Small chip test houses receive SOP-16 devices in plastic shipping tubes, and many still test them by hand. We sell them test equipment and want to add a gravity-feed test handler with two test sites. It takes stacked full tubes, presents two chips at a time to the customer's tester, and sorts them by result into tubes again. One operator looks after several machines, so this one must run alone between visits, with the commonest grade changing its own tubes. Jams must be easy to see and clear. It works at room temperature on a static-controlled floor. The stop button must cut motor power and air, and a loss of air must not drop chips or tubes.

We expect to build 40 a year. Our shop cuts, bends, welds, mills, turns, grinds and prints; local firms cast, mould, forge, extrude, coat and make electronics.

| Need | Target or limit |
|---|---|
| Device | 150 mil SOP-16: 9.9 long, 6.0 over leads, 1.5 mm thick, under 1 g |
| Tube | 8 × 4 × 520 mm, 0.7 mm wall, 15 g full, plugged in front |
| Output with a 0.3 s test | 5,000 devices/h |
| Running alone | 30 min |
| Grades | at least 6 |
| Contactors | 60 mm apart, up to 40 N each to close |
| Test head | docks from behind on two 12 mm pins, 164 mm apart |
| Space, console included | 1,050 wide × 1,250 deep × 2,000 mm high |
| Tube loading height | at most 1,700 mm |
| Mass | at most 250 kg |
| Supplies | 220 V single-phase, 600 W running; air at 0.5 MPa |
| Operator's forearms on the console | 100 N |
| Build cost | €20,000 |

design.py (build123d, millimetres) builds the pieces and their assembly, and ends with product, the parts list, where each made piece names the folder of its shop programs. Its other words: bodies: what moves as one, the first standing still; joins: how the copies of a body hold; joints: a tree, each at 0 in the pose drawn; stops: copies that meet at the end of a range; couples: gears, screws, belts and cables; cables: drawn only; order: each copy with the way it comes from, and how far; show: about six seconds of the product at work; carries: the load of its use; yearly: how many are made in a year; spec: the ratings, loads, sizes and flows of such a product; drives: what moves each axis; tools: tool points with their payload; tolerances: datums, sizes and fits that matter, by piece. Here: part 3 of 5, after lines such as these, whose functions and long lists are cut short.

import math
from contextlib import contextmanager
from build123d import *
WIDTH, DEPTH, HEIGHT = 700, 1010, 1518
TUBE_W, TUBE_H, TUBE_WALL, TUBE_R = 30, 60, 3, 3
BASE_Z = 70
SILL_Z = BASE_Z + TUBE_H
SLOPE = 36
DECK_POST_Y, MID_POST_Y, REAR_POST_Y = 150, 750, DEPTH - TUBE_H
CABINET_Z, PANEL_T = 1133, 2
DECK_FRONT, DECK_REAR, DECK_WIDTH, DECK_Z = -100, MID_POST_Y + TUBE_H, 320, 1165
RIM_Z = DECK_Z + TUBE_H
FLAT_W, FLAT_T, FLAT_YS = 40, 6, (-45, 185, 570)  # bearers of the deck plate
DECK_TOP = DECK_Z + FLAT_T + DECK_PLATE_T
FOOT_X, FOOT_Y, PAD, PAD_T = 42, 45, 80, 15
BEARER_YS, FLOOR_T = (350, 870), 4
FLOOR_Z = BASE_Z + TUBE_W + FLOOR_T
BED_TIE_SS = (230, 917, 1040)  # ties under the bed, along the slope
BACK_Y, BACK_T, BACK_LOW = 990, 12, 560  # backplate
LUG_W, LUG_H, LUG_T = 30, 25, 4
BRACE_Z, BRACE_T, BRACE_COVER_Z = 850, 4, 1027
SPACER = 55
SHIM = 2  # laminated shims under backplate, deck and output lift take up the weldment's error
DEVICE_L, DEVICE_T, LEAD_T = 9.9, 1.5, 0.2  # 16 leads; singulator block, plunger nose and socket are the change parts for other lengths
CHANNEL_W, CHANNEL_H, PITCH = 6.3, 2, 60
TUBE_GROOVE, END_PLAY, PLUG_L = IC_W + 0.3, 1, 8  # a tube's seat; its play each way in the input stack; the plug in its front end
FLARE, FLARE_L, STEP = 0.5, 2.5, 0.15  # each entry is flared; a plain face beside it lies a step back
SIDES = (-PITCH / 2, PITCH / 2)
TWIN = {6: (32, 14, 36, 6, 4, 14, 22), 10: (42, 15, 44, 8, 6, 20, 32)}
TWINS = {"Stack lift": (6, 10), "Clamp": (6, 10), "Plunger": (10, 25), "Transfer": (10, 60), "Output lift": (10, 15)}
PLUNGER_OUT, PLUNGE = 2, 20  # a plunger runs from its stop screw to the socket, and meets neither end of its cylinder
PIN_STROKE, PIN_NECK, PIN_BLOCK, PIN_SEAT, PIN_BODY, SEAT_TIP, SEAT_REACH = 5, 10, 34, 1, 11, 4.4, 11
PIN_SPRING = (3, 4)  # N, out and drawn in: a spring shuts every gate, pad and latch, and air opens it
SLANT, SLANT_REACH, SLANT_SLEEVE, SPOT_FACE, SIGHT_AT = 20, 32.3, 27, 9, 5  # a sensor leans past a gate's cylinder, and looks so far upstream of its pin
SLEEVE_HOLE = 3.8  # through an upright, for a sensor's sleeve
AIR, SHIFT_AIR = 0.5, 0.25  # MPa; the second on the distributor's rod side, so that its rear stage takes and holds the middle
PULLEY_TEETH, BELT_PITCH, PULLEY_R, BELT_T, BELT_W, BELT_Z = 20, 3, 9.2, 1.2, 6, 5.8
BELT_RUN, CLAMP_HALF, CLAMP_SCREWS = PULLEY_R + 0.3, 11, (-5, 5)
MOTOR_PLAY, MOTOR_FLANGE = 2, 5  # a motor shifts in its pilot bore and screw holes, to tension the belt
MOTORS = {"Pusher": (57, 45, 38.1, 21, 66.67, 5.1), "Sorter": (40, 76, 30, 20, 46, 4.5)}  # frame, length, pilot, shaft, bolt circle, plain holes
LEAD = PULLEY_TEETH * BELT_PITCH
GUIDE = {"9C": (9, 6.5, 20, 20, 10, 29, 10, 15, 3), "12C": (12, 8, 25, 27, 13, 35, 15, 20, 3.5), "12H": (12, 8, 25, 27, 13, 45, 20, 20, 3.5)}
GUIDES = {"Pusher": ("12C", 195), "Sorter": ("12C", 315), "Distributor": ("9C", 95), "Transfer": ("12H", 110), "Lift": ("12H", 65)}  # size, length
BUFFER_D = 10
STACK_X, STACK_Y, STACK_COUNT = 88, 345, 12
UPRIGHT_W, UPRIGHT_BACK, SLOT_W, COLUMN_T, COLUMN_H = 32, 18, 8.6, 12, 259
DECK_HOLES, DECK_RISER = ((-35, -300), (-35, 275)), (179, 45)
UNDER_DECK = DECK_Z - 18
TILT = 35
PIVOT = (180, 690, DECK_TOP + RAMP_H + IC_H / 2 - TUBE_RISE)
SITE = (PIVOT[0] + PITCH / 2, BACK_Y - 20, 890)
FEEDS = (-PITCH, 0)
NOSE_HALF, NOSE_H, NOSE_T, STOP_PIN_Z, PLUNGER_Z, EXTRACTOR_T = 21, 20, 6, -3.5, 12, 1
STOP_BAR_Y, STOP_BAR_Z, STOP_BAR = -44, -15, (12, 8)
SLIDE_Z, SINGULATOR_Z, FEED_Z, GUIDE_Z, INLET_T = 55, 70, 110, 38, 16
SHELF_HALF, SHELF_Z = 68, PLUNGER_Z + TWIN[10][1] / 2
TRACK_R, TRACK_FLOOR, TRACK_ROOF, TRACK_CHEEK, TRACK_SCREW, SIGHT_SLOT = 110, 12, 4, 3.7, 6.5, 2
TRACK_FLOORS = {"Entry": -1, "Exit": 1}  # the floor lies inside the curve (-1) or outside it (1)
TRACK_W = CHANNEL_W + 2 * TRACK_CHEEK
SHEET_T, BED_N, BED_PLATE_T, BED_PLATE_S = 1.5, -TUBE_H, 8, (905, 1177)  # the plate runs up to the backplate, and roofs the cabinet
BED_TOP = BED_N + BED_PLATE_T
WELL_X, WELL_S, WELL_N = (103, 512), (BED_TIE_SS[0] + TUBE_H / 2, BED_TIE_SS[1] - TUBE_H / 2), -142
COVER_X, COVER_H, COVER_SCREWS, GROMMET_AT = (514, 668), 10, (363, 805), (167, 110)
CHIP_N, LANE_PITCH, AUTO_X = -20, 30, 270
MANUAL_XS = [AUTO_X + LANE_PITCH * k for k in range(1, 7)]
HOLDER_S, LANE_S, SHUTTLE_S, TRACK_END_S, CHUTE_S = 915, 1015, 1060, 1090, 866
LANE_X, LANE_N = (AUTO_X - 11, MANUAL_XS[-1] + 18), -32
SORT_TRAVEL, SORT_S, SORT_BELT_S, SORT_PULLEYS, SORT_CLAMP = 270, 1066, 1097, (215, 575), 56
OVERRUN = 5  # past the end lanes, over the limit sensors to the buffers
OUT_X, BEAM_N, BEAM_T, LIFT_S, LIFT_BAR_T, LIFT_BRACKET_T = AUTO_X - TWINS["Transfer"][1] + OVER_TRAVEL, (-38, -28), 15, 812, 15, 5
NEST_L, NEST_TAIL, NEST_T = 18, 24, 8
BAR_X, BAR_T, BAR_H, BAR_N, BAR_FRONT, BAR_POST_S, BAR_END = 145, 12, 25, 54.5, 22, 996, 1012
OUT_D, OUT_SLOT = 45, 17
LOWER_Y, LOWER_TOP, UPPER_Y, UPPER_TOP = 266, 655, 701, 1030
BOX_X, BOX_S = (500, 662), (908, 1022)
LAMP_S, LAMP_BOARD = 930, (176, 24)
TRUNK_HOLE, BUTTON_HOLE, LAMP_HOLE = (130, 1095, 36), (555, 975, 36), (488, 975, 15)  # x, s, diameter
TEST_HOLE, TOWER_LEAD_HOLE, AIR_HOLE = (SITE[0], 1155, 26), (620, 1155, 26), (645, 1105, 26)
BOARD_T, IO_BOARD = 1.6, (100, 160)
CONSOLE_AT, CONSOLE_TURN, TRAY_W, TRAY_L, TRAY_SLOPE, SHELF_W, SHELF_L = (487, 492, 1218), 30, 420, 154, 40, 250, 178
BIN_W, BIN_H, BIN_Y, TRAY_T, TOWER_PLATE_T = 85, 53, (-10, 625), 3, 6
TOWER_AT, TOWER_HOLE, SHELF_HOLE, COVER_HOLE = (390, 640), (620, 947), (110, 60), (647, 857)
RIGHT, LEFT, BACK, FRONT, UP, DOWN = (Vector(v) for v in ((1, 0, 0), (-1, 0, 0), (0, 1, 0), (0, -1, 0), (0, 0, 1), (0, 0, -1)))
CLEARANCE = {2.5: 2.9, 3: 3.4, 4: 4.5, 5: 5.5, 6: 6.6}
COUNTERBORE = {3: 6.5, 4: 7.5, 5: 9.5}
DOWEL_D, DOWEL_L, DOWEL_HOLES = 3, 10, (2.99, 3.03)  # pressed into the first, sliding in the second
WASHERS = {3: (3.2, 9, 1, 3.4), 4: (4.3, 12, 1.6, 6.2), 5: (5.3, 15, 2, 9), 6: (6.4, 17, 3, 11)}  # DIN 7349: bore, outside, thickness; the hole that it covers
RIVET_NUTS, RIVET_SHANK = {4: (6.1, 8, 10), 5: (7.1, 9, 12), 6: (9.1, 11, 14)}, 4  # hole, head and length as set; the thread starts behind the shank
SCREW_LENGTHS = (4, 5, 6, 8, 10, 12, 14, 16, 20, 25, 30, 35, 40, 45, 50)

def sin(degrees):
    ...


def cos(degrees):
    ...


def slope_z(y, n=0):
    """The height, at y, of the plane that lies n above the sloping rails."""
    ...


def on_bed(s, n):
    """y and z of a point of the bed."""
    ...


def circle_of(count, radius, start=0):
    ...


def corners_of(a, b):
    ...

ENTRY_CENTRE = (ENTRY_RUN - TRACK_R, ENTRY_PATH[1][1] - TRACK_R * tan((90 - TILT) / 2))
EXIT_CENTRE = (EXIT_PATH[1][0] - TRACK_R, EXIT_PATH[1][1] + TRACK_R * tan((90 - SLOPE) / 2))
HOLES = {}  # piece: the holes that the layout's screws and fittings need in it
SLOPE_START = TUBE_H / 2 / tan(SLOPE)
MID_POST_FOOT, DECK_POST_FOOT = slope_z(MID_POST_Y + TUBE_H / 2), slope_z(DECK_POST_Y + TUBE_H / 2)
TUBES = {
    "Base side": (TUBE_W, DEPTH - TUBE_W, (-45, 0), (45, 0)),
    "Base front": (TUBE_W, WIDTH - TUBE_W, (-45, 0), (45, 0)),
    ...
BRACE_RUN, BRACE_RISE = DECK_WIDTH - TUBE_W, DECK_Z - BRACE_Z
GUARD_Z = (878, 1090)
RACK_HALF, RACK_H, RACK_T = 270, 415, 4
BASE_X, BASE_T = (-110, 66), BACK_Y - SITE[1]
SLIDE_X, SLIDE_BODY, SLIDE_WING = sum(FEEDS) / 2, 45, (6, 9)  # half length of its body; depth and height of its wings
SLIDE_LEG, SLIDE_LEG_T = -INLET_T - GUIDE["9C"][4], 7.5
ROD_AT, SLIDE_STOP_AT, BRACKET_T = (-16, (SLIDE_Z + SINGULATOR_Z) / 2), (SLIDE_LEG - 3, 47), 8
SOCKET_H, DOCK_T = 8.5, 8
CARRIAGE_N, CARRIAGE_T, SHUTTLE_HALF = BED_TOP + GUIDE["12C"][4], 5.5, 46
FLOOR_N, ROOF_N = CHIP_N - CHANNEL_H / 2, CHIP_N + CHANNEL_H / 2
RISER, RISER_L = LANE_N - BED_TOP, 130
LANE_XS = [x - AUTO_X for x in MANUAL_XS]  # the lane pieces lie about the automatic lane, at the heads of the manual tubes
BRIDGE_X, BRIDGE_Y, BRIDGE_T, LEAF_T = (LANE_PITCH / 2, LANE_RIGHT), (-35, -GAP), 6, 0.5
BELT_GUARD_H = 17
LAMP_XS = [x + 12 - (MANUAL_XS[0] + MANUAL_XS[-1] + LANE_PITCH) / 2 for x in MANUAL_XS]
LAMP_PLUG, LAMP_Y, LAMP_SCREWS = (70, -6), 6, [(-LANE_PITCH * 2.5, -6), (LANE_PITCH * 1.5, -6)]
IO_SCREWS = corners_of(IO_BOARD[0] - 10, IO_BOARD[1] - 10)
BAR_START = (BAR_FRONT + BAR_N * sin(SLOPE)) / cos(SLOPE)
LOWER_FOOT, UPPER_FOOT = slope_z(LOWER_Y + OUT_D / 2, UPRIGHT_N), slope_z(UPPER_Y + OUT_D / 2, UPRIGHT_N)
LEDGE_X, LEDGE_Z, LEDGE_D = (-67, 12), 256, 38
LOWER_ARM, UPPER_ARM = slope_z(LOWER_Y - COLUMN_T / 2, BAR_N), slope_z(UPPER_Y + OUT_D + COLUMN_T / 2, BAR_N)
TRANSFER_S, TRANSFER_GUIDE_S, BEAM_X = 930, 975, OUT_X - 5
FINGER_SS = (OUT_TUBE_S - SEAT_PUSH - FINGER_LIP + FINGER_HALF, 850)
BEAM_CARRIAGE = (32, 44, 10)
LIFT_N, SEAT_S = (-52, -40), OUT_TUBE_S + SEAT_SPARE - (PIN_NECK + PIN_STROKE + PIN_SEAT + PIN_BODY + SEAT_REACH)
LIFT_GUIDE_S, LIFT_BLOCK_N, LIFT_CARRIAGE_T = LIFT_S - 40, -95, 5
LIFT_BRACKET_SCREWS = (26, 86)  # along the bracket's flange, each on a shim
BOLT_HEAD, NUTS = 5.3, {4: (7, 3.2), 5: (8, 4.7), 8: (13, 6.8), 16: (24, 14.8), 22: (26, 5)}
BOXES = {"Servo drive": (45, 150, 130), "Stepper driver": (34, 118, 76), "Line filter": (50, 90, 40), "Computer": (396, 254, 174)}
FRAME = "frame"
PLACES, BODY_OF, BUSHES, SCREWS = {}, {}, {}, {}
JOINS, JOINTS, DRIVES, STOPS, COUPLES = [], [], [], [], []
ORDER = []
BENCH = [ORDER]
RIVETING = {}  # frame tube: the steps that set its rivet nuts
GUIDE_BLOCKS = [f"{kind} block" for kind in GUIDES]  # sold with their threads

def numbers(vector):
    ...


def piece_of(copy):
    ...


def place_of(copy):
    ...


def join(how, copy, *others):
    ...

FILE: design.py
class Station:
    """A frame of reference; points and directions given to its methods lie in it."""

    def __init__(self, frame):
        self.frame = frame

    def point(self, at):
        return (self.frame * Location(Vector(at))).position

    def way(self, direction):
        return self.point(direction) - self.point((0, 0, 0))

    def at(self, origin=(0, 0, 0), x=None, z=UP):
        x = x or (BACK if abs(Vector(z).X) > 0.9 else RIGHT)
        return Station(self.frame * Plane(origin, x_dir=x, z_dir=z).location)

    def place(self, piece, origin=(0, 0, 0), x=None, z=UP, body=FRAME):
        PLACES.setdefault(piece, []).append(self.at(origin, x, z).frame)
        copy = f"{piece}-{len(PLACES[piece])}"
        BODY_OF[copy] = body
        return copy

    def step(self, copies, come=UP, travel=80):
        """come: the way that the copies come from, or a list of moves from their place outward."""
        way_in = {"path": [numbers(self.way(move)) for move in come]} if isinstance(come, list) else {"from": numbers(self.way(come)), "travel": travel}
        BENCH[-1].append({"put": list(copies), **(way_in if BENCH[-1] else {})})

    def put(self, piece, origin=(0, 0, 0), x=None, z=UP, body=FRAME, come=UP, travel=80):
        copy = self.place(piece, origin, x, z, body)
        self.step([copy], come, travel)
        return copy

    @contextmanager
    def group(self, name, come=UP, travel=120):
        """What is put within is built on the bench, and comes in as one."""
        BENCH.append([])
        yield
        ORDER.append({"group": name, "steps": BENCH.pop()})
        self.step(["@" + name], come, travel)

    def hole(self, copy, kind, d, at, way, depth):
        own = Station(place_of(copy).frame.inverse() * self.frame)
        start, along = own.point(at), own.way(way)
        holes, key = HOLES.setdefault(piece_of(copy), {}), (kind, d, *(round(v, 1) + 0.0 for v in (*start, *along)))
        holes[key] = kind, d, start, along, max(depth, holes.get(key, [0])[-1])

    def screw(self, through, into, d, heads, way, grip, bite=None, standard="ISO4762", sunk=0, then=()):
        """Screws whose heads bear at heads; they pass grip mm of the copies through, and enter into by bite at most.
        A tube's rivet nut is entered by bite at least. then: their further way out, where it is not straight."""
        through = [through] if isinstance(through, str) else through
        length = max(n for n in SCREW_LENGTHS if n <= grip + (bite or 2 * d) + 1e-6)
        hollow = piece_of(into) in TUBES
        if hollow:
            length = min(n for n in SCREW_LENGTHS if n >= grip + (bite or RIVET_SHANK + d))
            self.rivet_nuts(into, d, [Vector(head) + way * grip for head in heads], way, then)
        piece = f"{standard} M{d}x{length}"
        SCREWS[piece] = standard, d, length
        copies = []
        for head in map(Vector, heads):
            copies.append(self.place(piece, head, z=-way, body=BODY_OF[into]))
            for copy in through:
                self.hole(copy, "plain", CLEARANCE[d], head, way, grip)
            if sunk:
                self.hole(through[0], "plain", COUNTERBORE[d] - 0.5 * ("rail" in through[0]), head, -way, sunk)
            if standard == "ISO10642":
                self.hole(through[0], "countersunk", 2.24 * d + 0.1, head, way, 0)
            if not hollow and piece_of(into) not in GUIDE_BLOCKS:
                self.hole(into, "tapped", d, head + way * grip, way, length - grip)
        self.step(copies, [-way * (length + 2), *then] if then else -way, length + 2)

    def washers(self, through, d, faces, way, grip, then=()):
        for face in faces:
            self.hole(through, "plain", WASHERS[d][3], face, way, grip)
        self.step([self.place(f"Washer M{d}", face, z=-way, body=BODY_OF[through]) for face in faces], [-way * 10, *then] if then else -way, 10)

    def washered(self, through, into, d, faces, way, grip, bite=None, standard="ISO4762", then=()):
        """Screws on thick washers; from M4 up the holes under them are wide, so that the piece is set before they are tightened."""
        self.washers(through, d, faces, way, grip, then)
        self.screw([], into, d, [Vector(face) - way * WASHERS[d][2] for face in faces], way, grip + WASHERS[d][2], bite, standard, then=then)

    def rivet_nuts(self, tube, d, faces, way, then):
        """A tube's wall is too thin to tap."""
        hole, head, length = RIVET_NUTS[d]
        nuts = [self.place(f"Rivet nut M{d}", face, z=-way) for face in faces]
        for face in faces:
            self.hole(tube, "plain", hole, face, way, TUBE_WALL)
            self.hole(tube, "countersunk", head, face, way, 0)
        join("crimp", tube, *nuts)
        self.step(nuts, [-way * (length + 2), *then] if then else -way, length + 2)
        RIVETING.setdefault(tube, []).append(BENCH[-1].pop())

    def stop_screw(self, into, length, tip, face, way, wall=BRACKET_T):
        """An M4 screw, threaded to its head, with its lock nut on face."""
        piece = f"ISO4017 M4x{length}"
        SCREWS[piece] = "ISO4017", 4, length
        with self.group(f"stop screw {len(PLACES.get('Lock nut', [])) + 1} in {into}", -way, length):
            screw = self.put(piece, Vector(tip) - way * length, z=-way)
            self.put("Lock nut", face, z=-way, come=way, travel=length)
        self.hole(into, "tapped", 4, face, way, wall)
        return screw

    def button(self, through, into, d, heads, way, grip, bite=None, then=()):
        self.screw(through, into, d, heads, way, grip, bite, "ISO7380", then=then)

    def dowels(self, base, mate, faces, way, proud=DOWEL_L / 2):
        """A round pin and a diamond pin are pressed into base, at two faces, before the piece that has just been put slides over them."""
        line = (Vector(faces[0]) - Vector(faces[1])).normalized()
        pins = [self.place(piece, Vector(face) + way * (DOWEL_L - proud), line, -way, BODY_OF[base]) for piece, face in zip(("Dowel", "Diamond pin"), faces)]
        for face, dowel in zip(faces, pins):
            self.hole(base, "reamed", DOWEL_HOLES[0], face, way, DOWEL_L - proud + 1)
            self.hole(mate, "reamed", DOWEL_HOLES[1], face, -way, proud + 1)
            join("press", dowel, base)
        self.step(pins, -way, DOWEL_L)
        BENCH[-1].insert(-1, BENCH[-1].pop())

    def thread_in(self, piece, into, d, faces, way, depth):
        """Bought parts with a male thread, seated on faces."""
        copies = [self.place(piece, face, z=-way, body=BODY_OF[into]) for face in faces]
        for face in faces:
            self.hole(into, "tapped", d, face, way, depth)
        self.step(copies, -way, depth + 32)
        return copies

    def deep_sensors(self, into, faces, way):
        for face in faces:
            self.hole(into, "plain", 3.3, face, way, PIN_BLOCK - CHANNEL_H)
        return self.thread_in("Sleeve sensor", into, 4, faces, way, 4)

    def slant_sensors(self, into, gates, way, upstream, lean):
        """Sensors that see the chips resting on gates, the points where the pins enter the channels."""
        aim = way * cos(SLANT) - lean * sin(SLANT)
        seats = [Vector(gate) + upstream * SIGHT_AT - aim * SLANT_REACH for gate in gates]
        for seat in seats:
            self.hole(into, "plain", SPOT_FACE, seat, -aim, 5)
            self.hole(into, "plain", 3.3, seat, aim, SLANT_REACH + 1)
            self.hole(into, "tapped", 4, seat, aim, 4)
        copies = [self.place("Slant sensor", seat, lean * cos(SLANT) + way * sin(SLANT), -aim, BODY_OF[into]) for seat in seats]
        self.step(copies, -aim, SLANT_SLEEVE + 5)
        return copies

    def sheet_earth(self, sheet, face, way):
        """An earth stud that is clinched into bare sheet."""
        copy = self.put("Sheet earth stud", face, z=-way, come=-way, travel=10)
        self.hole(sheet, "plain", 4.1, face, way, SHEET_T)
        join("press", copy, sheet)
        return copy

    def tube(self, piece, origin, come=UP, travel=80, body=FRAME):
        """An IC tube along y, with a plug in its front end."""
        with self.group(f"tube {len(PLACES.get('Tube plug', [])) + 1}", come, travel):
            copy = self.put(piece, origin, body=body)
            join("press", self.put("Tube plug", origin, body=body, come=FRONT, travel=PLUG_L + 2), copy)
        return copy

    def bush(self, copy, d, face, way, thickness):
        """A rubber grommet in a hole through sheet."""
        self.hole(copy, "plain", d, face, way, thickness)
        piece = f"Grommet {d} x {max(2, thickness)}"
        BUSHES[piece] = d, max(2, thickness)
        self.put(piece, face, z=-way, come=-way, travel=thickness + 10)

    def axis(self, name, kind, carrier, at, along, travel=None):
        JOINTS.append({"name": name, "type": kind, "on": carrier, "moves": name, "at": numbers(self.point(at)), "axis": numbers(self.way(along)),
                       **({"range": list(travel)} if travel else {})})

    def twin(self, kind, name, mount, tip, way, ports, out, speed, bite=None, travel=None):
        """A twin-rod cylinder whose flange face stands at tip, out mm extended. Gives its body, its rods, and the flange's screw places."""
        bore, stroke = TWINS[kind]
        _, thick, length, flange, _, _, pitch = TWIN[bore]
        own = self.at(Vector(tip) - way * (1 + flange + out), ports.cross(way), way)
        body, rods = own.place(f"{kind} cylinder", body=BODY_OF[mount]), own.place(f"{kind} rods", (0, 0, out), body=name)
        own.step([body, rods], BACK, 40)
        own.screw(body, mount, 3, [(0, thick / 2, -8), (0, thick / 2, 8 - length - stroke)], FRONT, thick, bite)
        own.axis(name, "slide", BODY_OF[mount], (0, 0, 0), UP, travel or (-out, stroke - out))
        force = round(2 * math.pi * bore**2 / 4 * AIR)
        DRIVES.append({"joint": name, "by": [body, rods], "rated": force, "peak": force, "speed": speed, **({"brake": True} if kind == "Clamp" else {})})
        return body, rods, [Vector(tip) + ports.cross(way) * side * pitch / 2 for side in (-1, 1)]

    def pin_cylinder(self, name, blocks, face, way, tip, out, speed=150):
        """A spring-extended pin cylinder screwed into the first of blocks, with its tip on its rod."""
        own = self.at(Vector(face) + way * PIN_NECK, z=way)
        with own.group(name, DOWN, 45):
            body, rod = own.place("Pin cylinder", body=BODY_OF[blocks[0]]), own.place("Pin rod", (0, 0, out), body=name)
            own.step([body, rod])
            end = own.put(tip, (0, 0, out + PIN_SEAT), body=name, travel=10)
            own.hole(end, "tapped", 3, (0, 0, out + PIN_SEAT), UP, 6)
        self.hole(blocks[0], "tapped", 10, face, way, PIN_NECK)
        if tip == "Seat pin":
            self.hole(blocks[-1], "plain", 5.5, face, way, PIN_BLOCK)
        elif piece_of(blocks[-1]) != "Plunger head":
            self.hole(blocks[-1], "drilled", 5.5, face, way, PIN_NECK + PIN_SEAT + PIN_BODY + PIN_STROKE + 0.3)
            self.hole(blocks[-1], "plain", 2.2, face, way, PIN_BLOCK - 1)
        own.axis(name, "slide", BODY_OF[blocks[0]], (0, 0, 0), UP, (-out, PIN_STROKE - out))
        DRIVES.append({"joint": name, "by": [body, rod], "rated": PIN_SPRING[0], "peak": PIN_SPRING[1], "speed": speed})
        return body, end

    def guide(self, kind, mount, start, block_x, body, bite, from_behind=0):
        """A miniature rail along x from start, with its block at block_x. from_behind: the thickness of a mount that the screws pass, into a tapped rail."""
        size, length = GUIDES[kind]
        _, height, pitch = GUIDE[size][:3]
        rail, slider = self.place(f"{kind} rail", (start, 0, 0)), self.place(f"{kind} block", (block_x, 0, 0), body=body)
        self.step([rail, slider])
        places = [start + 6 + pitch * k for k in range(int((length - 10) // pitch) + 1)]
        free = [x for x in places if abs(x - block_x) > GUIDE[size][5] / 2 + 3]
        if from_behind:
            self.button(mount, rail, 3, [(x, 0, -from_behind) for x in places], UP, from_behind, bite)
        else:
            self.screw(rail, mount, 3, [(x, 0, height - 3.5) for x in (free[::2] if len(free) > 4 else free)], DOWN, height - 3.5, bite, sunk=3.5)
        return slider, [(block_x + u, v) for u, v in corners_of(*GUIDE[size][6:8])]

    def belt_drive(self, kind, mount, thickness, pulleys, clamp_x):
        """The motor hangs under the plate on four bolts and nuts, and is shifted in its wide holes to tension the belt; idler and pulley lie on the x axis."""
        name, (idle, driven) = kind.lower(), pulleys
        with self.group(f"{name} motor", DOWN):
            motor = self.place(f"{kind} motor", (driven, 0, -thickness), x=LEFT)
            rotor = self.place(f"{kind} rotor", (driven, 0, -thickness), body=f"{name} pulley")
            self.step([motor, rotor])
            pulley = self.put("Drive pulley", (driven, 0, 0), body=f"{name} pulley", travel=30)
            self.set_screw(pulley, 3, 4, (driven + 3.5, 0, 0.8), LEFT, 4.5)
        bolts, grip = [(driven + u, v) for u, v in circle_of(4, MOTORS[kind][4] / 2, 45)], thickness + MOTOR_FLANGE
        length = min(n for n in SCREW_LENGTHS if n >= grip + WASHERS[4][2] + NUTS[4][1] + 1)
        SCREWS[f"ISO4762 M4x{length}"] = "ISO4762", 4, length
        self.step([self.place(f"ISO4762 M4x{length}", (*at, -grip), z=DOWN) for at in bolts], DOWN, MOTORS[kind][1] + length)
        self.washers(mount, 4, [(*at, 0) for at in bolts], DOWN, thickness)
        self.step([self.place("Motor nut", (*at, WASHERS[4][2])) for at in bolts], UP, 12)
        stud, wheel = self.place("Idler stud", (idle, 0, 0)), self.place("Idler wheel", (idle, 0, 0), body=f"{name} idler")
        self.step([stud, wheel])
        self.hole(mount, "tapped", 5, (idle, 0, 0), DOWN, 7)
        clamp = self.put("Belt clamp", (clamp_x, -BELT_RUN, 0), body=name, travel=20)
        loop = self.place(f"{kind} belt", ((idle + driven) / 2, 0, BELT_Z))
        BENCH[-1].append({"put": [loop], "in_place": "wound"})
        self.axis(f"{name} pulley", "hinge", FRAME, (driven, 0, 0), UP)
        self.axis(f"{name} idler", "hinge", FRAME, (idle, 0, 0), UP)
        COUPLES.append({"follows": f"{name} idler", "drive": f"{name} pulley", "between": [wheel, pulley], "belt": loop})
        COUPLES.append({"follows": f"{name} pulley", "drive": name, "ratio": 360 / LEAD, "between": [pulley, clamp], "belt": loop})
        return motor, rotor, clamp

    def set_screw(self, into, d, length, tip, way, wall):
        piece = f"ISO4026 M{d}x{length}"
        SCREWS[piece] = "ISO4026", d, length
        self.put(piece, Vector(tip) - way * length, UP, -way, BODY_OF[into], -way, wall + 2)
        self.hole(into, "tapped", d, Vector(tip) - way * wall, way, wall - 1)

    def manifold(self, mount, origin, x, z, bite, then=()):
        own = self.at(origin, x, z)
        copy = own.put("Valve manifold")
        own.screw(copy, mount, 4, [(side * 59, 0, 14) for side in (-1, 1)], DOWN, 14, bite, then=then)
        return copy


WORLD = Station(Location())
BED = Station(Location((0, 0, SILL_Z), (SLOPE, 0, 0)))
LOADER = WORLD.at((STACK_X, STACK_Y, DECK_TOP))
LEVEL = WORLD.at(PIVOT)
HEAD = Station(Location(PIVOT, (-TILT, 0, 0)))
SITES = WORLD.at(SITE)
CONSOLE = Station(Location(CONSOLE_AT, (0, 0, CONSOLE_TURN)))
RACK = WORLD.at((330, 800, FLOOR_Z), LEFT, BACK)
EDGE = TUBE_W / 2
RAIL_XS = (EDGE, WIDTH - EDGE)


def weld(piece, origin, x, z, come, *to, station=WORLD):
    copy = station.put(piece, origin, x, z, come=come)
    join("weld", copy, *to)  # MIG fillets, ground flush outside; TIG stitches on sheet
    return copy


def earth_point(station, at, rise, face, to):
    """A welded lug, masked from the paint, with its stud."""
    lug = weld("Panel lug", at, rise.cross(face), face, rise, to, station=station)
    return station.thread_in("Earth stud", lug, 4, [Vector(at) + rise * 15 + face * LUG_T], -face, LUG_T)[0]


# 1. The frame is welded in a jig
base_z = BASE_Z + TUBE_H / 2
left_base = weld("Base side", (EDGE, EDGE, base_z), BACK, UP, UP)
front_base = weld("Base front", (WIDTH - EDGE, EDGE, base_z), LEFT, UP, FRONT, left_base)
rear_base = weld("Base rear", (EDGE, DEPTH - EDGE, base_z), RIGHT, UP, BACK, left_base)
right_base = weld("Base side", (WIDTH - EDGE, DEPTH - EDGE, base_z), FRONT, UP, RIGHT, front_base, rear_base)
bases = left_base, right_base
sill = weld("Sill", (TUBE_W, TUBE_W + TUBE_H / 2, base_z), RIGHT, UP, UP, *bases, front_base)
bearers = [weld("Floor bearer", (TUBE_W, y, BASE_Z + EDGE), RIGHT, BACK, UP, *bases) for y in BEARER_YS]
foot_places = [(x, y) for x in (FOOT_X, WIDTH - FOOT_X) for y in (FOOT_Y, DEPTH - FOOT_Y)]
pads = [weld("Foot pad", (x, y, BASE_Z - PAD_T), RIGHT, UP, DOWN, bases[x > FOOT_X], rear_base if y > FOOT_Y else front_base) for x, y in foot_places]
rear_posts = [weld("Rear post", (x, DEPTH - TUBE_H / 2, SILL_Z), UP, BACK, UP, base) for x, base in zip(RAIL_XS, bases)]
rails = [weld("Sloping rail", (x, SLOPE_START, -TUBE_H / 2), BACK, UP, UP, base, post, station=BED) for x, base, post in zip(RAIL_XS, bases, rear_posts)]
ties = [weld(piece, (7, s, BED_N - EDGE), RIGHT, BACK, LEFT, *rails, station=BED)
        for piece, s in zip(("Lower bed tie", "Middle bed tie", "Upper bed tie"), BED_TIE_SS)]
rear_beam_zs = (BACK_LOW + TUBE_H / 2, CABINET_Z - TUBE_H / 2)
rear_beams = [weld("Rear beam", (TUBE_W, BACK_Y - SHIM - EDGE, z), RIGHT, UP, BACK, *rear_posts) for z in rear_beam_zs]
mid_y = MID_POST_Y + TUBE_H / 2
posts = [weld(piece, (x, mid_y, MID_POST_FOOT), UP, BACK, UP, rail) for piece, x, rail in zip(("Left post", "Right post"), RAIL_XS, rails)]
top_sides = [weld("Top side", (x, DECK_REAR, CABINET_Z - TUBE_H / 2), BACK, UP, UP, post, rear) for x, post, rear in zip(RAIL_XS, posts, rear_posts)]
top_beam = weld("Top beam", (TUBE_W, mid_y, CABINET_Z - EDGE), RIGHT, BACK, UP, *posts)
deck_post = weld("Deck post", (EDGE, DECK_POST_Y + TUBE_H / 2, DECK_POST_FOOT), UP, BACK, UP, rails[0])
stub = weld("Deck stub", (DECK_WIDTH - EDGE, mid_y, CABINET_Z), UP, BACK, UP, top_beam)
rim_z = DECK_Z + TUBE_H / 2
left_rim = weld("Left rim", (EDGE, DECK_FRONT + EDGE, rim_z), BACK, UP, UP, deck_post, posts[0])
front_rim = weld("Front rim", (DECK_WIDTH - EDGE, DECK_FRONT + EDGE, rim_z), LEFT, UP, FRONT, left_rim)
right_rim = weld("Right rim", (DECK_WIDTH - EDGE, DECK_FRONT + EDGE, rim_z), BACK, UP, UP, stub, front_rim)
for x, rim in ((EDGE, left_rim), (DECK_WIDTH - EDGE, right_rim)):
    weld("Tube cap", (x, DECK_REAR, rim_z), RIGHT, FRONT, BACK, rim)
flats = [weld("Deck flat", (DECK_WIDTH / 2, y, DECK_Z - SHIM), RIGHT, UP, DOWN, left_rim, right_rim) for y in FLAT_YS]
brace_y = DECK_POST_Y + TUBE_H - 1
brace = weld("Knee brace", (TUBE_W, brace_y, BRACE_Z), Vector(BRACE_RUN, 0, BRACE_RISE), FRONT, BACK, deck_post, right_rim)
side_lugs = []  # for each side: the lug, and the place of its screw
for k, (x, inward) in enumerate(((PANEL_T, RIGHT), (WIDTH - PANEL_T, LEFT))):
    seats = [((330, SILL_Z), UP, bases[k]), ((620, SILL_Z), UP, bases[k]), ((REAR_POST_Y, 540), FRONT, rear_posts[k]),
             ((REAR_POST_Y, 160), FRONT, rear_posts[k]),
             (on_bed(620, -TUBE_H), BED.way(DOWN), rails[k])]
    side_lugs.append([(weld("Panel lug", (x, *at), rise.cross(inward), inward, -inward, to), Vector(x, *at) + rise * 15 - inward * PANEL_T)
                      for at, rise, to in seats])
rear_lugs = [(weld("Panel lug", (x, DEPTH - PANEL_T, z), rise.cross(FRONT), FRONT, BACK, post), Vector(x, DEPTH, z) + rise * 15)
             for x, rise, post in ((TUBE_W, RIGHT, rear_posts[0]), (WIDTH - TUBE_W, LEFT, rear_posts[1])) for z in (200, 500)]
tower_plate = weld("Tower plate", (*TOWER_AT, RIM_Z - TOWER_PLATE_T), RIGHT, UP, RIGHT, right_rim)
frame_earth = earth_point(WORLD, (WIDTH - TUBE_W, REAR_POST_Y + 29, 420), LEFT, FRONT, rear_posts[1])
frame_welded = len(ORDER)

for (x, y), pad in zip(foot_places, pads):
    with WORLD.group(f"foot at {x}, {y}", DOWN, 40):
        WORLD.step([WORLD.place("Levelling foot", (x, y, 0)), WORLD.place("Foot cushion", (x, y, 0))])
        WORLD.put("Foot nut", (x, y, BASE_Z - PAD_T - NUTS[16][1]), travel=50)
    WORLD.hole(pad, "tapped", 16, (x, y, BASE_Z - PAD_T), UP, PAD_T)
    if y == FOOT_Y:
        WORLD.hole(sill, "plain", 18, (x, y, BASE_Z - 1), UP, 6)

WORLD.bush(brace, 26, (STACK_X + DECK_HOLES[0][0] + 10, brace_y - BRACE_T, UNDER_DECK), BACK, BRACE_T)
cover_y = brace_y - BRACE_T - SPACER
brace_screws = [(90, BRACE_COVER_Z - drop) for drop in (12, 90)]
WORLD.hole(brace, "plain", 5.5, (125, brace_y - BRACE_T, BRACE_COVER_Z + 25), BACK, BRACE_T)
spacers = WORLD.thread_in("Spacer", brace, 4, [(x, brace_y - BRACE_T, z) for x, z in brace_screws], BACK, BRACE_T)
brace_cover = WORLD.put("Brace cover", (TUBE_W + 0.5, cover_y, BRACE_COVER_Z), RIGHT, FRONT, come=FRONT)
for spacer, (x, z) in zip(spacers, brace_screws):
    WORLD.button(brace_cover, spacer, 4, [(x, cover_y - PANEL_T, z)], BACK, PANEL_T)
WORLD.button(brace_cover, deck_post, 4, [(EDGE, cover_y - PANEL_T, z) for _, z in brace_screws], BACK, PANEL_T)
post_guard = WORLD.put("Post guard", (0, MID_POST_Y, GUARD_Z[0]), come=FRONT, travel=70)
WORLD.button(post_guard, posts[0], 4, [(TUBE_W + SHEET_T, mid_y, z) for z in (GUARD_Z[0] + 30, GUARD_Z[1] - 60)], LEFT, SHEET_T)

# 2. The electrics are wired on the floor plate, which slides in from the rear
RAIL_Y, DUCT_Y, ROW_Y = 345, 250, 125
DIN_XS = {"Earth row": -190, "Terminal row": -128, "Fuse row": -78, "Power supply": -20, "Safety relay": 50, "Contactor": 110, "Breaker": 180}
BOX_XS = {"Servo drive": 112, "Stepper driver": 172, "Line filter": 232}
BOARD_XS, STANDOFF, EARTH_AT, CLEAT_X = (-205, -95, 15), 8, (-255, 290, 0), 617
unit = {}
with WORLD.group("electrics", [UP * 35, BACK * 960]):
    floor = WORLD.put("Floor plate", (0, 0, FLOOR_Z - FLOOR_T))
    unit["Computer"] = WORLD.put("Computer", (290, 620, FLOOR_Z))
    WORLD.button(unit["Computer"], floor, 4, [(290 + u, 620 + v, FLOOR_Z + 2) for u, v in corners_of(340, BOXES["Computer"][1] + 16)], DOWN, 2, 4)
    for y in (600, 770):
        WORLD.button(WORLD.put("Cable cleat", (CLEAT_X, y, FLOOR_Z)), floor, 4, [(CLEAT_X + u, y, FLOOR_Z + 4) for u in (-18, 18)], DOWN, 4, 4)
    rack = RACK.put("Electrical panel", come=BACK)
    RACK.button(rack, floor, 4, [(x, RACK_T, 24) for x in (-262, 72, 262)], FRONT, RACK_T, 4)
    din_rail = RACK.put("DIN rail", (0, RAIL_Y, 0))
    RACK.button(din_rail, rack, 4, [(x, RAIL_Y, 1) for x in (-220, 20, 220)], DOWN, 1, 5)
    for piece, x in DIN_XS.items():
        unit[piece] = RACK.put(piece, (x, RAIL_Y, 0))
        join("snap", unit[piece], din_rail)
    duct = RACK.put("Long duct", (0, DUCT_Y, 0))
    RACK.button(duct, rack, 4, [(x, DUCT_Y + v, 2) for x, v in ((-230, 7), (230, -7))], DOWN, 2, 4)
    for piece, x in BOX_XS.items():
        unit[piece] = RACK.put(piece, (x, ROW_Y, 0))
        RACK.button(unit[piece], rack, 4, [(x, ROW_Y + side * (BOXES[piece][1] / 2 + 8), 2) for side in (-1, 1)], DOWN, 2, 4)
    earth_stud, = RACK.thread_in("Earth stud", rack, 4, [EARTH_AT], DOWN, RACK_T)
    boards = []
    for x in BOARD_XS:
        spots = [(x + u, ROW_Y + v) for u, v in IO_SCREWS]
        sleeves = [RACK.place("Board spacer", (*at, 0)) for at in spots]
        RACK.step(sleeves)
        boards.append(RACK.put("Interface board", (x, ROW_Y, STANDOFF)))
        RACK.screw([], rack, 3, [(*at, STANDOFF + BOARD_T) for at in spots], DOWN, STANDOFF + BOARD_T, 4.5)
for y, bearer in zip(BEARER_YS, bearers):
    WORLD.button(floor, bearer, 5, [(x, y, FLOOR_Z) for x in (48, WIDTH - 48)], DOWN, FLOOR_T, then=[UP * 40, BACK * 200] if y > MID_POST_Y else ())

# 3. The well, the output lift and the bed sheet
with BED.group("well"):
    well = BED.put("Tube well", (sum(WELL_X) / 2, sum(WELL_S) / 2, WELL_N))
    well_earth = BED.sheet_earth(well, (470, 830, WELL_N), UP)
tie_n = BED_N - EDGE - 2
BED.button(well, ties[0], 4, [(x, WELL_S[0] + SHEET_T, tie_n) for x in (150, 465)], FRONT, SHEET_T, then=[UP * 200])
BED.button(well, ties[1], 4, [(x, WELL_S[1] - SHEET_T, tie_n) for x in (150, 465)], BACK, SHEET_T)
with BED.group("bed sheet"):
    sheet = BED.put("Bed sheet", (0, 0, BED_N))
    sheet_earth = BED.sheet_earth(sheet, (550, 830, BED_N), UP)  # the raised cover is bonded to it by its standoffs and screws
for s, tie in ((BED_TIE_SS[0], ties[0]), (WELL_S[1] + 9, ties[1])):
    BED.button(sheet, tie, 4, [(x, s, BED_N + SHEET_T) for x in (60, 380, 640)], DOWN, SHEET_T)
cover_x, sheet_n = sum(COVER_X) / 2, BED_N + SHEET_T
for s in COVER_SCREWS:
    join("press", BED.put("Standoff", (cover_x, s, BED_N), come=DOWN, travel=12), sheet)
    BED.hole(sheet, "plain", 7.1, (cover_x, s, BED_N), UP, SHEET_T)
BED.put("Grommet", (*GROMMET_AT, sheet_n), travel=20)
BED.bush(sheet, 26, (*COVER_HOLE, sheet_n), DOWN, SHEET_T)
raised = BED.put("Raised cover", (cover_x, sum(WELL_S) / 2, sheet_n + COVER_H), z=DOWN)
for s in COVER_SCREWS:
    BED.put("Cover screw", (cover_x, s, sheet_n + COVER_H), travel=20)
    BED.hole(raised, "plain", CLEARANCE[4], (cover_x, s, sheet_n + COVER_H), DOWN, SHEET_T)

bar_face = AUTO_X - LIFT_BAR_T / 2
bracket_x = bar_face + GUIDE["12H"][4]

# The lift is shimmed, and shifted in its wide holes, until its saddles and seat pin stand in line with the automatic lane
lift_seats = [Vector(bracket_x + u, WELL_S[1] - SHEET_T, tie_n) for u in LIFT_BRACKET_SCREWS]
for at in lift_seats:
    BED.hole(well, "plain", CLEARANCE[4], at, BACK, SHEET_T)
BED.step([BED.place("Shim", at, z=FRONT) for at in lift_seats], FRONT, 20)
with BED.group("output lift", [FRONT * 10, UP * 130]):
    lift_bracket = BED.put("Lift bracket", (bracket_x, LIFT_S, WELL_N + 6))
    out_lift, rods, spots = BED.twin("Output lift", "output lift", lift_bracket, (bracket_x - TWIN[10][1] / 2, LIFT_S, LIFT_N[0]), UP, LEFT,
                                     TWINS["Output lift"][1], 50, 5)
    LIFT_GUIDE = BED.at((bracket_x, LIFT_GUIDE_S, 0), UP, LEFT)
    slider, block_spots = LIFT_GUIDE.guide("Lift", lift_bracket, WELL_N + 6.5, LIFT_BLOCK_N, "output lift", 5, LIFT_BRACKET_T)
    lift_bar = BED.put("Lift bar", (bar_face, LIFT_S, 0), BACK, RIGHT, "output lift")
    BED.button(lift_bar, rods, 3, [at + UP * (LIFT_N[1] - LIFT_N[0]) for at in spots], DOWN, LIFT_N[1] - LIFT_N[0], 8)
    lift_carriage = BED.put("Lift carriage", (bar_face - LIFT_CARRIAGE_T, LIFT_GUIDE_S, 0), BACK, RIGHT, "output lift", LEFT)
    LIFT_GUIDE.screw(lift_carriage, slider, 3, [(*at, GUIDE["12H"][4] + LIFT_CARRIAGE_T) for at in block_spots], DOWN, LIFT_CARRIAGE_T, 3)
    BED.screw(lift_carriage, lift_bar, 4, [(bar_face - LIFT_CARRIAGE_T, LIFT_GUIDE_S + v, sum(LIFT_N) / 2) for v in (-41, 9)], RIGHT, LIFT_CARRIAGE_T, 9)
    saddles = []
    for s in (420, LIFT_S):
        saddles.append(BED.put("Tube saddle", (AUTO_X, s, LIFT_N[1]), body="output lift"))
        BED.screw(saddles[-1], lift_bar, 3, [(AUTO_X, s + v, LIFT_N[1] + 13) for v in (-6, 6)], DOWN, 13, 7, sunk=8)
BED.washered(lift_bracket, ties[1], 4, [at + FRONT * (SHIM + LIFT_BRACKET_T) for at in lift_seats], BACK, LIFT_BRACKET_T + SHIM + SHEET_T)

# 4. Sorter, lanes, transfer and buttons are built on the bed plate
TOP = BED.at((0, 0, BED_TOP))
LANES = BED.at((AUTO_X, LANE_S, 0))
SHUTTLE = BED.at((SITE[0], SORT_S, 0))
SORT_RANGE, SORT_GATE_Y = (-OVERRUN, SORT_TRAVEL + OVERRUN), 1
BUTTONS = {"Stop button": [(582, 968)], "Green button": [(531, 950), (638, 1000)], "Red button": [(531, 990), (638, 965)], "Blue button": [(638, 930)]}
with BED.group("bed module", [UP * 110, FRONT * 450, Vector(0, -cos(SLOPE), sin(SLOPE)) * 700]):
    bed_plate = BED.put("Bed plate", (0, 0, BED_N))
    for x, s, d in (TRUNK_HOLE, BUTTON_HOLE, LAMP_HOLE, TEST_HOLE, TOWER_LEAD_HOLE, AIR_HOLE):
        TOP.bush(bed_plate, d, (x, s, 0), DOWN, BED_PLATE_T)
    bed_earth, = BED.thread_in("Earth stud", bed_plate, 4, [(400, 980, BED_N)], UP, 4)
    bar_post = TOP.put("Bar post", (BAR_X - BAR_T / 2 - COLUMN_T, BAR_POST_S, 0), BACK, RIGHT)
    BED.screw(bed_plate, bar_post, 5, [(BAR_X - BAR_T / 2 - COLUMN_T / 2, BAR_POST_S + v, BED_N) for v in (-8, 8)], UP, BED_PLATE_T)
    half = GUIDE["12C"][5] / 2 + OVERRUN
    slider, spots = TOP.at((0, SORT_S, 0)).guide("Sorter", bed_plate, SITE[0] - half, SITE[0], "sorter", 6)
    buffers = TOP.thread_in("Buffer", bed_plate, 4, [(SITE[0] - half - BUFFER_D / 2, SORT_S, 0),
                                                     (SITE[0] + SORT_TRAVEL + half + BUFFER_D / 2, SORT_S, 0)], DOWN, 6)
    STOPS += [{"joint": "sorter", "at": at, "between": [slider, buffer]} for at, buffer in zip(SORT_RANGE, buffers)]
    servo, servo_rotor, clamp = TOP.at((0, SORT_BELT_S, 0)).belt_drive("Sorter", bed_plate, BED_PLATE_T, SORT_PULLEYS, SITE[0] + SORT_CLAMP)
    limit = half - OVERRUN / 2
    limit_sensors = BED.thread_in("Sensor", bed_plate, 4, [(x, SORT_S + 12, BED_N)
            for x in (SITE[0] - limit, SITE[0] + 40, SITE[0] + SORT_TRAVEL + limit)], UP, 6)
    carriage = SHUTTLE.put("Shuttle carriage", (0, 0, CARRIAGE_N), body="sorter")
    BED.screw(carriage, slider, 3, [(x, SORT_S + v, CARRIAGE_N + 3) for x, v in spots], DOWN, 3, 3, sunk=16)
    BED.screw(carriage, clamp, 3, [(SITE[0] + SORT_CLAMP, SORT_BELT_S - BELT_RUN + v, CARRIAGE_N + CARRIAGE_T) for v in CLAMP_SCREWS], DOWN, CARRIAGE_T,
              5, "ISO10642")
    shuttle = SHUTTLE.put("Shuttle block", (0, 0, FLOOR_N), body="sorter")
    SHUTTLE.dowels(carriage, shuttle, [(x, 9, FLOOR_N) for x in (-41, 41)], DOWN)
    shuttle_top = FLOOR_N + PIN_BLOCK
    SHUTTLE.screw(shuttle, carriage, 4, [(x, 9, shuttle_top) for x in (-17, 17)], DOWN, PIN_BLOCK)
    sort_gates = [SHUTTLE.pin_cylinder(f"sorter gate {k}", [shuttle], (x, SORT_GATE_Y, shuttle_top), DOWN, "Stop pin", PIN_STROKE)[0]
                  for k, x in enumerate(SIDES, 1)]
    shuttle_sensors = SHUTTLE.slant_sensors(shuttle, [(x, SORT_GATE_Y, ROOF_N) for x in SIDES], DOWN, BACK, BACK)
    BED.axis("sorter", "slide", FRAME, (SITE[0], SORT_S, CARRIAGE_N), RIGHT, SORT_RANGE)
    DRIVES.append({"joint": "sorter", "by": [servo, servo_rotor], "rated": round(0.32 * 2000 * math.pi / LEAD), "peak": round(0.95 * 2000 * math.pi / LEAD),
                   "speed": 1000})
    guard = TOP.put("Belt guard", (SORT_PULLEYS[1], SORT_BELT_S, 0))
    TOP.button(guard, bed_plate, 4, [(x, SORT_BELT_S + 21, BELT_GUARD_H) for x in (290, 410, 530)], DOWN, BELT_GUARD_H)

    carriage_x = BEAM_X + BEAM_T
    block_x = carriage_x + BEAM_CARRIAGE[0] / 2
    beam_block, beam_spots = TOP.at((0, TRANSFER_GUIDE_S, 0)).guide("Transfer", bed_plate, block_x + 25 - GUIDES["Transfer"][1], block_x, "output transfer", 6)
    riser_xs = (LANE_PITCH / 2, LANE_PITCH * 5.5)
    risers = [LANES.put("Lane riser", (x, HOLDER_S - LANE_S, LANE_N - RISER / 2), BACK) for x in riser_xs]
    lane_block = LANES.put("Lane block", (0, 0, LANE_N))
    for x, riser in zip(riser_xs, risers):
        LANES.screw([lane_block, riser], bed_plate, 4, [(x, y, ROOF_N - 5) for y in (-60, 18)], DOWN, ROOF_N - 5 - BED_TOP, 7.5, sunk=5)
    lane_cover = LANES.put("Lane cover", (0, 0, ROOF_N))
    LANES.button(lane_cover, lane_block, 3, [(x, y, ROOF_N + 4)
                                             for x, y in [(-7, -116), (7, -75), *((LANE_PITCH * k, 34) for k in (0.5, 2.5, 4.5, 6.4))]], DOWN, 4)
    lane_sensors = LANES.thread_in("Sensor", lane_cover, 4, [(x, 32, ROOF_N + 4) for x in (0, *LANE_XS)], DOWN, 4)
    bridge = LANES.put("Tube bridge", (0, 0, ROOF_N))
    comb = LANES.put("Comb spring", (0, 0, ROOF_N + BRIDGE_T))
    LANES.button([comb, bridge], lane_block, 3, [(LANE_PITCH * k, -17, ROOF_N + BRIDGE_T + LEAF_T) for k in (1.5, 3.5, 5.5)], DOWN, BRIDGE_T + LEAF_T)
    LAMPS = BED.at(((MANUAL_XS[0] + MANUAL_XS[-1] + LANE_PITCH) / 2, LAMP_S, ROOF_N + 4))
    LAMPS.step([LAMPS.place("Lamp spacer", (*at, -4)) for at in LAMP_SCREWS])
    with LAMPS.group("lamp board"):
        lamp_board = LAMPS.put("Lamp board")
        lamps = [LAMPS.place("Lamp", (x, LAMP_Y, BOARD_T)) for x in LAMP_XS]
        LAMPS.step(lamps)
        join("solder", lamp_board, *lamps)
    LAMPS.screw([], lane_block, 3, [(*at, BOARD_T) for at in LAMP_SCREWS], DOWN, 4 + BOARD_T, 6.5)

    transfer_n = BED_TOP + TWIN[10][1] / 2
    transfer, rods, spots = BED.twin("Transfer", "output transfer", bed_plate, (BEAM_X, TRANSFER_S, transfer_n), RIGHT, UP, TWINS["Transfer"][1], 200)
    bed_valves = TOP.manifold(bed_plate, (75, 1045, 0), FRONT, UP, 7)
    box_screws = [(BOX_X[0] + 12, BOX_S[1] - 12), (BOX_X[1] - 52, BOX_S[0] + 12)]
    spacers = TOP.thread_in("Spacer", bed_plate, 4, [(*at, 0) for at in box_screws], DOWN, 6)
    with TOP.group("button box"):
        box = TOP.put("Button box", (sum(BOX_X) / 2, sum(BOX_S) / 2, SPACER + SHEET_T), z=DOWN)
        buttons = [TOP.place(piece, (*at, SPACER + SHEET_T)) for piece, places in BUTTONS.items() for at in places]
        TOP.step(buttons)
        TOP.step([TOP.place("Button nut", (*at, SPACER), z=DOWN) for places in BUTTONS.values() for at in places], DOWN)
        for at in sum(BUTTONS.values(), []):
            TOP.hole(box, "plain", 22.5, (*at, SPACER), UP, SHEET_T)
    for spacer, at in zip(spacers, box_screws):
        TOP.button(box, spacer, 4, [(*at, SPACER + SHEET_T)], DOWN, SHEET_T)
for s, tie, xs in ((BED_TIE_SS[1] + 16, ties[1], (240, 484)), (BED_TIE_SS[2], ties[2], (115, 484))):
    BED.screw(bed_plate, tie, 5, [(x, s, BED_TOP) for x in xs], DOWN, BED_PLATE_T, standard="ISO10642")

# 5. The unloader's bar, uprights and transfer beam
with WORLD.group("unloader bar", BED.way(UP), 150):
    bar = BED.put("Unloader bar", (BAR_X, BAR_START, BAR_N), BACK)
    for end, y, foot, arm, inward, zs in (("Lower", LOWER_Y, LOWER_FOOT, LOWER_ARM, BACK, (385, *range(485, 621, 45))),
                                          ("Upper", UPPER_Y, UPPER_FOOT, UPPER_ARM, FRONT, (690, 810, 930))):
        back = y if inward is BACK else y + OUT_D
        outside = back - inward.Y * COLUMN_T
        with WORLD.group(f"{end.lower()} output guide", RIGHT):
            plate_copy = WORLD.put(f"{end} hanger", (OUT_X, max(back, outside), arm), RIGHT, FRONT)
            upright = WORLD.put(f"{end} upright", (OUT_X, y + OUT_D / 2, foot), come=inward)
            WORLD.screw(plate_copy, upright, 5, [(OUT_X, outside, z) for z in zs], inward, COLUMN_T, 8)
            if inward is BACK:
                WORLD.hole(upright, "plain", SLEEVE_HOLE, (OUT_X, back, 335), inward, OUT_D - OUT_SLOT)
                empties_sensor = WORLD.thread_in("Long sensor", plate_copy, 4, [(OUT_X, outside, 335)], inward, COLUMN_T - 2)
                ledge = WORLD.put("Beam ledge", (OUT_X, y, LEDGE_Z), come=BACK)
                WORLD.screw(plate_copy, ledge, 4, [(OUT_X + u, outside, LEDGE_Z + 9) for u in (-55, -3)], BACK, COLUMN_T)
        WORLD.screw(bar, plate_copy, 5, [(BAR_X - BAR_T / 2, (back + outside) / 2, arm + v) for v in (-8, 8)], RIGHT, BAR_T)
BED.screw(bar_post, bar, 5, [(BAR_X - BAR_T / 2 - COLUMN_T, BAR_POST_S + v, BAR_N) for v in (-8, 8)], RIGHT, COLUMN_T, 8)
with WORLD.group("bar bracket", FRONT):
    bar_bracket = WORLD.put("Bar bracket", (BAR_X, BAR_FRONT, SILL_Z), RIGHT, FRONT)
    bracket_foot = WORLD.put("Bracket foot", (BAR_X, BAR_FRONT, SILL_Z), come=BACK)
    WORLD.screw(bar_bracket, bracket_foot, 4, [(BAR_X + u, BAR_FRONT - COLUMN_T, SILL_Z + COLUMN_T / 2) for u in (2, 31)], BACK, COLUMN_T)
WORLD.screw(bracket_foot, sill, 5, [(BAR_X + u, BAR_FRONT + 28, SILL_Z + COLUMN_T) for u in (16, 31)], DOWN, COLUMN_T, then=[RIGHT * 50, FRONT * 120])
WORLD.screw(bar_bracket, bar, 4, [(BAR_X, BAR_FRONT - COLUMN_T, slope_z(BAR_FRONT, BAR_N) + v) for v in (-1, 9)], BACK, COLUMN_T)

with BED.group("transfer beam", [RIGHT * 25, UP * 150]):
    beam = BED.put("Transfer beam", (BEAM_X, TRANSFER_S, 0), BACK, RIGHT, "output transfer")
    for piece, s in zip(("Lower finger", "Upper finger"), FINGER_SS):
        end = BED.put(piece, (AUTO_X, s, BEAM_N[0]), body="output transfer", come=RIGHT)
        BED.screw(beam, end, 3, [(BEAM_X, s + v, sum(BEAM_N) / 2) for v in (-6, 6)], RIGHT, BEAM_T, 10)
BED.screw(beam, rods, 3, [at + RIGHT * BEAM_T for at in spots], LEFT, BEAM_T, 8, then=[RIGHT * 12, UP * 150])
over_lanes = [UP * 20, RIGHT * 130, UP * 150]
beam_carriage = BED.put("Beam carriage", (carriage_x, TRANSFER_GUIDE_S, CARRIAGE_N), body="output transfer", come=[UP * 15, *over_lanes])
BED.washered(beam_carriage, beam_block, 3, [(x, TRANSFER_GUIDE_S + v, CARRIAGE_N + BEAM_CARRIAGE[2]) for x, v in beam_spots], DOWN, BEAM_CARRIAGE[2], 3,
             then=over_lanes)
BED.screw(beam, beam_carriage, 4, [(BEAM_X, TRANSFER_GUIDE_S + v, CARRIAGE_N + 5.5) for v in (-16.5, 16.5)], RIGHT, BEAM_T, 10, then=[UP * 15, *over_lanes])
NEST = BED.at((AUTO_X, CHUTE_S, ROOF_N))
nest = NEST.put("Tube nest", travel=30)
NEST.dowels(lane_block, nest, [(x, 8, 0) for x in (-7, 7)], DOWN)
NEST.screw(nest, lane_block, 3, [(x, 18, NEST_T) for x in (-7, 7)], DOWN, NEST_T)
seat, _ = BED.pin_cylinder("tube seat", [lift_bar], (AUTO_X, SEAT_S, CHIP_N), BACK, "Seat pin", PIN_STROKE, 20)

# 6. The test sites are built on the backplate, which comes from the rear. The bed plate is the datum: the backplate is shimmed in y, and shifted in x and z
# in its wide holes, until a gauge chip runs from the exit tracks into the shuttle
back_screws = [[(x, z) for x in (70, WIDTH / 2, WIDTH - 70)] for z in rear_beam_zs]
WORLD.step([WORLD.place("Shim", (x, BACK_Y, z), z=FRONT) for x, z in sum(back_screws, [])], BACK, 20)
BACKPLATE = SITES.at((0, BASE_T + BACK_T, 0), RIGHT, FRONT)
back_face = BASE_T + BACK_T
with SITES.group("site module", BACK, 160):
    backplate = BACKPLATE.put("Backplate")
    site_earth, = WORLD.thread_in("Earth stud", backplate, 4, [(452, BACK_Y, 680)], BACK, 4)
    with SITES.group("feed unit", FRONT):
        track_base = SITES.put("Track base", (0, BASE_T, 0), RIGHT, FRONT)
        inlet = SITES.put("Inlet block", come=FRONT)
        SITES.dowels(track_base, inlet, [(x, 0, 27) for x in (-60, 10)], BACK)
        SITES.screw(inlet, track_base, 4, [(x, 4.5 - INLET_T, z) for x, z in ((-92, 27), (0, 49), (47, 38))], BACK, INLET_T - 4.5, 8.5, sunk=4.5)
        singulator = SITES.put("Singulator block", come=FRONT)
        SITES.dowels(track_base, singulator, [(SLIDE_X + u, 0, 78) for u in (-47, 47)], BACK)
        SITES.screw(singulator, track_base, 4, [(SLIDE_X + u, -PIN_BLOCK, 90) for u in (-47, 0, 47)], BACK, PIN_BLOCK)
        second_chip = round(SINGULATOR_Z + 1.5 * DEVICE_L)  # the pad holds it while the first drops into the slide
        singulators = [SITES.pin_cylinder(f"singulator {k}", [singulator], (x, -PIN_BLOCK, second_chip), BACK, "Singulator pad", PIN_STROKE)[0]
                       for k, x in enumerate(FEEDS, 1)]
        feed_sensors = SITES.deep_sensors(singulator, [(x, -PIN_BLOCK, FEED_Z - 12) for x in FEEDS], BACK)
        slider, spots = SITES.at((0, -INLET_T, GUIDE_Z), RIGHT, FRONT).guide("Distributor", inlet, SLIDE_X - GUIDES["Distributor"][1] / 2, SLIDE_X, "distributor", 5)
        slide = SITES.put("Distributor slide", (SLIDE_X, 0, 0), body="distributor", come=FRONT)
        SITES.button(slide, slider, 3, [(x, SLIDE_LEG - SLIDE_LEG_T, GUIDE_Z + v) for x, v in spots], BACK, SLIDE_LEG_T, 2.5)
        brackets = [SITES.put("Cylinder bracket", (BASE_X[0] - BRACKET_T, 0, 0), BACK, RIGHT, come=LEFT)]
        with SITES.group("distributor cylinder", RIGHT, 70):
            brackets.append(SITES.put("Cylinder bracket", (BASE_X[1], 0, 0), BACK, RIGHT))
            nose_at, rod_end = (BASE_X[1] + BRACKET_T, *ROD_AT), (SLIDE_X + SLIDE_BODY, *ROD_AT)
            shifter, shift_rod = SITES.place("Distributor cylinder", nose_at, BACK, RIGHT), SITES.place("Distributor rod", nose_at, BACK, RIGHT, "distributor")
            SITES.step([shifter, shift_rod], RIGHT)
            SITES.put("Rod nut", rod_end, z=RIGHT, body="distributor", come=LEFT, travel=15)  # sets the middle position
            SITES.hole(brackets[1], "tapped", 10, nose_at, LEFT, BRACKET_T)
            SITES.hole(slide, "tapped", 5, rod_end, LEFT, 8)
        for bracket, x, out, length in zip(brackets, BASE_X, (LEFT, RIGHT), (20, 35)):
            face, tip = x + out.X * BRACKET_T, SLIDE_X + out.X * (SLIDE_BODY + PITCH / 2)
            SITES.screw(bracket, track_base, 4, [(face, BASE_T / 2, ROD_AT[1] + v) for v in (-11, 11)], -out, BRACKET_T)
            stop = SITES.stop_screw(bracket, length, (tip, *SLIDE_STOP_AT), (face, *SLIDE_STOP_AT), -out)
            STOPS.append({"joint": "distributor", "at": out.X * PITCH / 2, "between": [slide, stop]})
    SITES.dowels(backplate, track_base, [(-70, BASE_T, 60), (20, BASE_T, 66)], BACK)
    SITES.screw(backplate, track_base, 5, [(x, back_face, z) for x, z in ((-96, 96), (48, 96), (-30, 102))], FRONT, BACK_T, 8)
    lugs = []
    for x, z, up in ((SLIDE_X, PIVOT[2] + ENTRY_CENTRE[1] - SITE[2], UP), (0, EXIT_CENTRE[1], DOWN)):
        lugs.append(SITES.put("Track lug", (x, BASE_T, z), RIGHT * up.Z, up, come=FRONT))
        SITES.screw(backplate, lugs[-1], 5, [(x + u, back_face, z + 17 * up.Z) for u in (-10, 10)], FRONT, BACK_T, 8, "ISO10642")
    SITES.axis("distributor", "slide", FRAME, (SLIDE_X, *ROD_AT), RIGHT, (-PITCH / 2, PITCH / 2))
    DRIVES.append({"joint": "distributor", "by": [shifter, shift_rod], "rated": round(90 * SHIFT_AIR / AIR), "peak": 100, "speed": 400})

    plungers, stop_pins, site_sensors, heads, noses, extractors = [], [], [], [], [], []
    with SITES.group("plunger module", FRONT):
        shelf = SITES.put("Plunger shelf", (0, 0, SHELF_Z))
        for k, x in enumerate(SIDES, 1):
            name, NOSE = f"plunger {k}", SITES.at((x, STEP, 0))
            body, rods, spots = NOSE.twin("Plunger", name, shelf, (0, -PIN_BLOCK, PLUNGER_Z), BACK, DOWN, PLUNGER_OUT, 200, travel=(0, PLUNGE))
            with NOSE.group(f"plunger head {k}", BACK):
                head = NOSE.put("Plunger head", body=name)
                stop_pins.append(NOSE.pin_cylinder(f"stop pin {k}", [head], (0, -PIN_BLOCK, STOP_PIN_Z), BACK, "Stop pin", PIN_STROKE)[0])
                site_sensors += NOSE.slant_sensors(head, [(0, -CHANNEL_H, STOP_PIN_Z)], BACK, UP, RIGHT)
            NOSE.screw(head, rods, 3, [at + BACK * 24 for at in spots], FRONT, 24, 7, sunk=PIN_BLOCK - NOSE_T - 24)
            noses.append(NOSE.put("Plunger nose", body=name, come=BACK))
            NOSE.dowels(head, noses[-1], [(u, -NOSE_T, -5) for u in (-15, 15)], FRONT)
            extractors.append(NOSE.put("Extractor", (0, EXTRACTOR_T, 0), RIGHT, FRONT, name, BACK))
            NOSE.button([extractors[-1], noses[-1]], head, 3, [(u, EXTRACTOR_T, v) for u, v in corners_of(17, 31)], FRONT, EXTRACTOR_T + NOSE_T, 5)
            plungers.append(body)  # its screws are tightened with the nose on the socket's guide pins
            heads.append(head)
        sides = []
        for x in (-SHELF_HALF, SHELF_HALF - 8):
            sides.append(SITES.put("Plunger side", (x, 0, 0), BACK, RIGHT, come=DOWN))
            SITES.screw(shelf, sides[-1], 4, [(x + 4, y, SHELF_Z + 8) for y in (-100, -57)], DOWN, 8)
        stop_bar = SITES.put("Stop bar", (0, STOP_BAR_Y, STOP_BAR_Z), come=DOWN)
        for side, out in zip(sides, (LEFT, RIGHT)):
            SITES.screw(side, stop_bar, 4, [(out.X * SHELF_HALF, STOP_BAR_Y, STOP_BAR_Z)], -out, 8)
        for k, (x, head) in enumerate(zip(SIDES, heads), 1):
            stop = SITES.stop_screw(stop_bar, 20, (x, STEP - PIN_BLOCK, STOP_BAR_Z), (x, STOP_BAR_Y - STOP_BAR[0] / 2, STOP_BAR_Z), BACK, STOP_BAR[0])
            STOPS.append({"joint": f"plunger {k}", "at": 0, "between": [head, stop]})
    for side, x in zip(sides, (4 - SHELF_HALF, SHELF_HALF - 4)):
        SITES.screw(backplate, side, 4, [(x, back_face, z) for z in (-10, 12)], FRONT, BACK_T, 8, "ISO10642")
    with SITES.group("docking plate", BACK):
        dock = SITES.put("Docking plate", (0, back_face + DOCK_T, 0), RIGHT, FRONT)
        sockets = []
        for x in SIDES:
            sockets.append(SITES.put("Test socket", (x, back_face, 0), RIGHT, FRONT, come=FRONT))
            SITES.dowels(dock, sockets[-1], [(x + u, back_face, 0) for u in (-14.5, 14.5)], BACK)
            SITES.screw(dock, sockets[-1], 3, [(x + u, back_face + DOCK_T, v) for u, v in corners_of(29, 22)], FRONT, DOCK_T, 6)
    SITES.dowels(backplate, dock, [(-64, back_face, 40), (64, back_face, -40)], FRONT)
    SITES.screw(dock, backplate, 6, [(u, back_face + DOCK_T, v) for u, v in corners_of(164, 84)], FRONT, DOCK_T, 8)
STOPS += [{"joint": f"plunger {k}", "at": PLUNGE, "between": list(pair)} for k, pair in enumerate(zip(extractors, sockets), 1)]
for spots, rear_beam in zip(back_screws, rear_beams):
    WORLD.washered(backplate, rear_beam, 6, [(x, BACK_Y + BACK_T, z) for x, z in spots], FRONT, BACK_T + SHIM)
join("glue", WORLD.put("Gap seal", (0, BACK_Y, on_bed(BED_PLATE_S[1], BED_TOP)[1]), come=[UP * 8, FRONT * 20, LEFT * 720]), backplate)


def track(kind, station, side, come, joints, pins, mounts):
    """Two halves, dowelled and screwed together through the floor, then screwed to the side of their lugs."""
    floor = TRACK_FLOORS[kind]
    with station.group(f"{kind.lower()} track {side}", come, 30):
        names = [f"{kind} inner rail", f"{kind} outer rail"][::-floor]
        halves = [station.put(names[0]), station.put(names[1], come=LEFT * floor)]
        station.dowels(*halves, [(-floor * CHANNEL_W / 2, *at) for at in pins], RIGHT * floor, TRACK_CHEEK - 0.3)
        station.screw(halves[1], halves[0], 3, [(-floor * TRACK_W / 2, *at) for at in joints], RIGHT * floor, TRACK_CHEEK, 6.5)
    for mount, spots in mounts:
        station.screw(halves, mount, 3, [(side * TRACK_W / 2, *at) for at in spots], LEFT * side, TRACK_W, 6.5,
                      then=[FRONT * 90, RIGHT * side * 600] if mount == lugs[0] else ())


def round_curve(centre, offset, angles):
    return [(centre[0] + (TRACK_R + offset) * cos(a), centre[1] + (TRACK_R + offset) * sin(a)) for a in angles]


def down_entry(offset, runs):
    return [(u * cos(TILT) + offset * sin(TILT), offset * cos(TILT) - u * sin(TILT)) for u in runs]
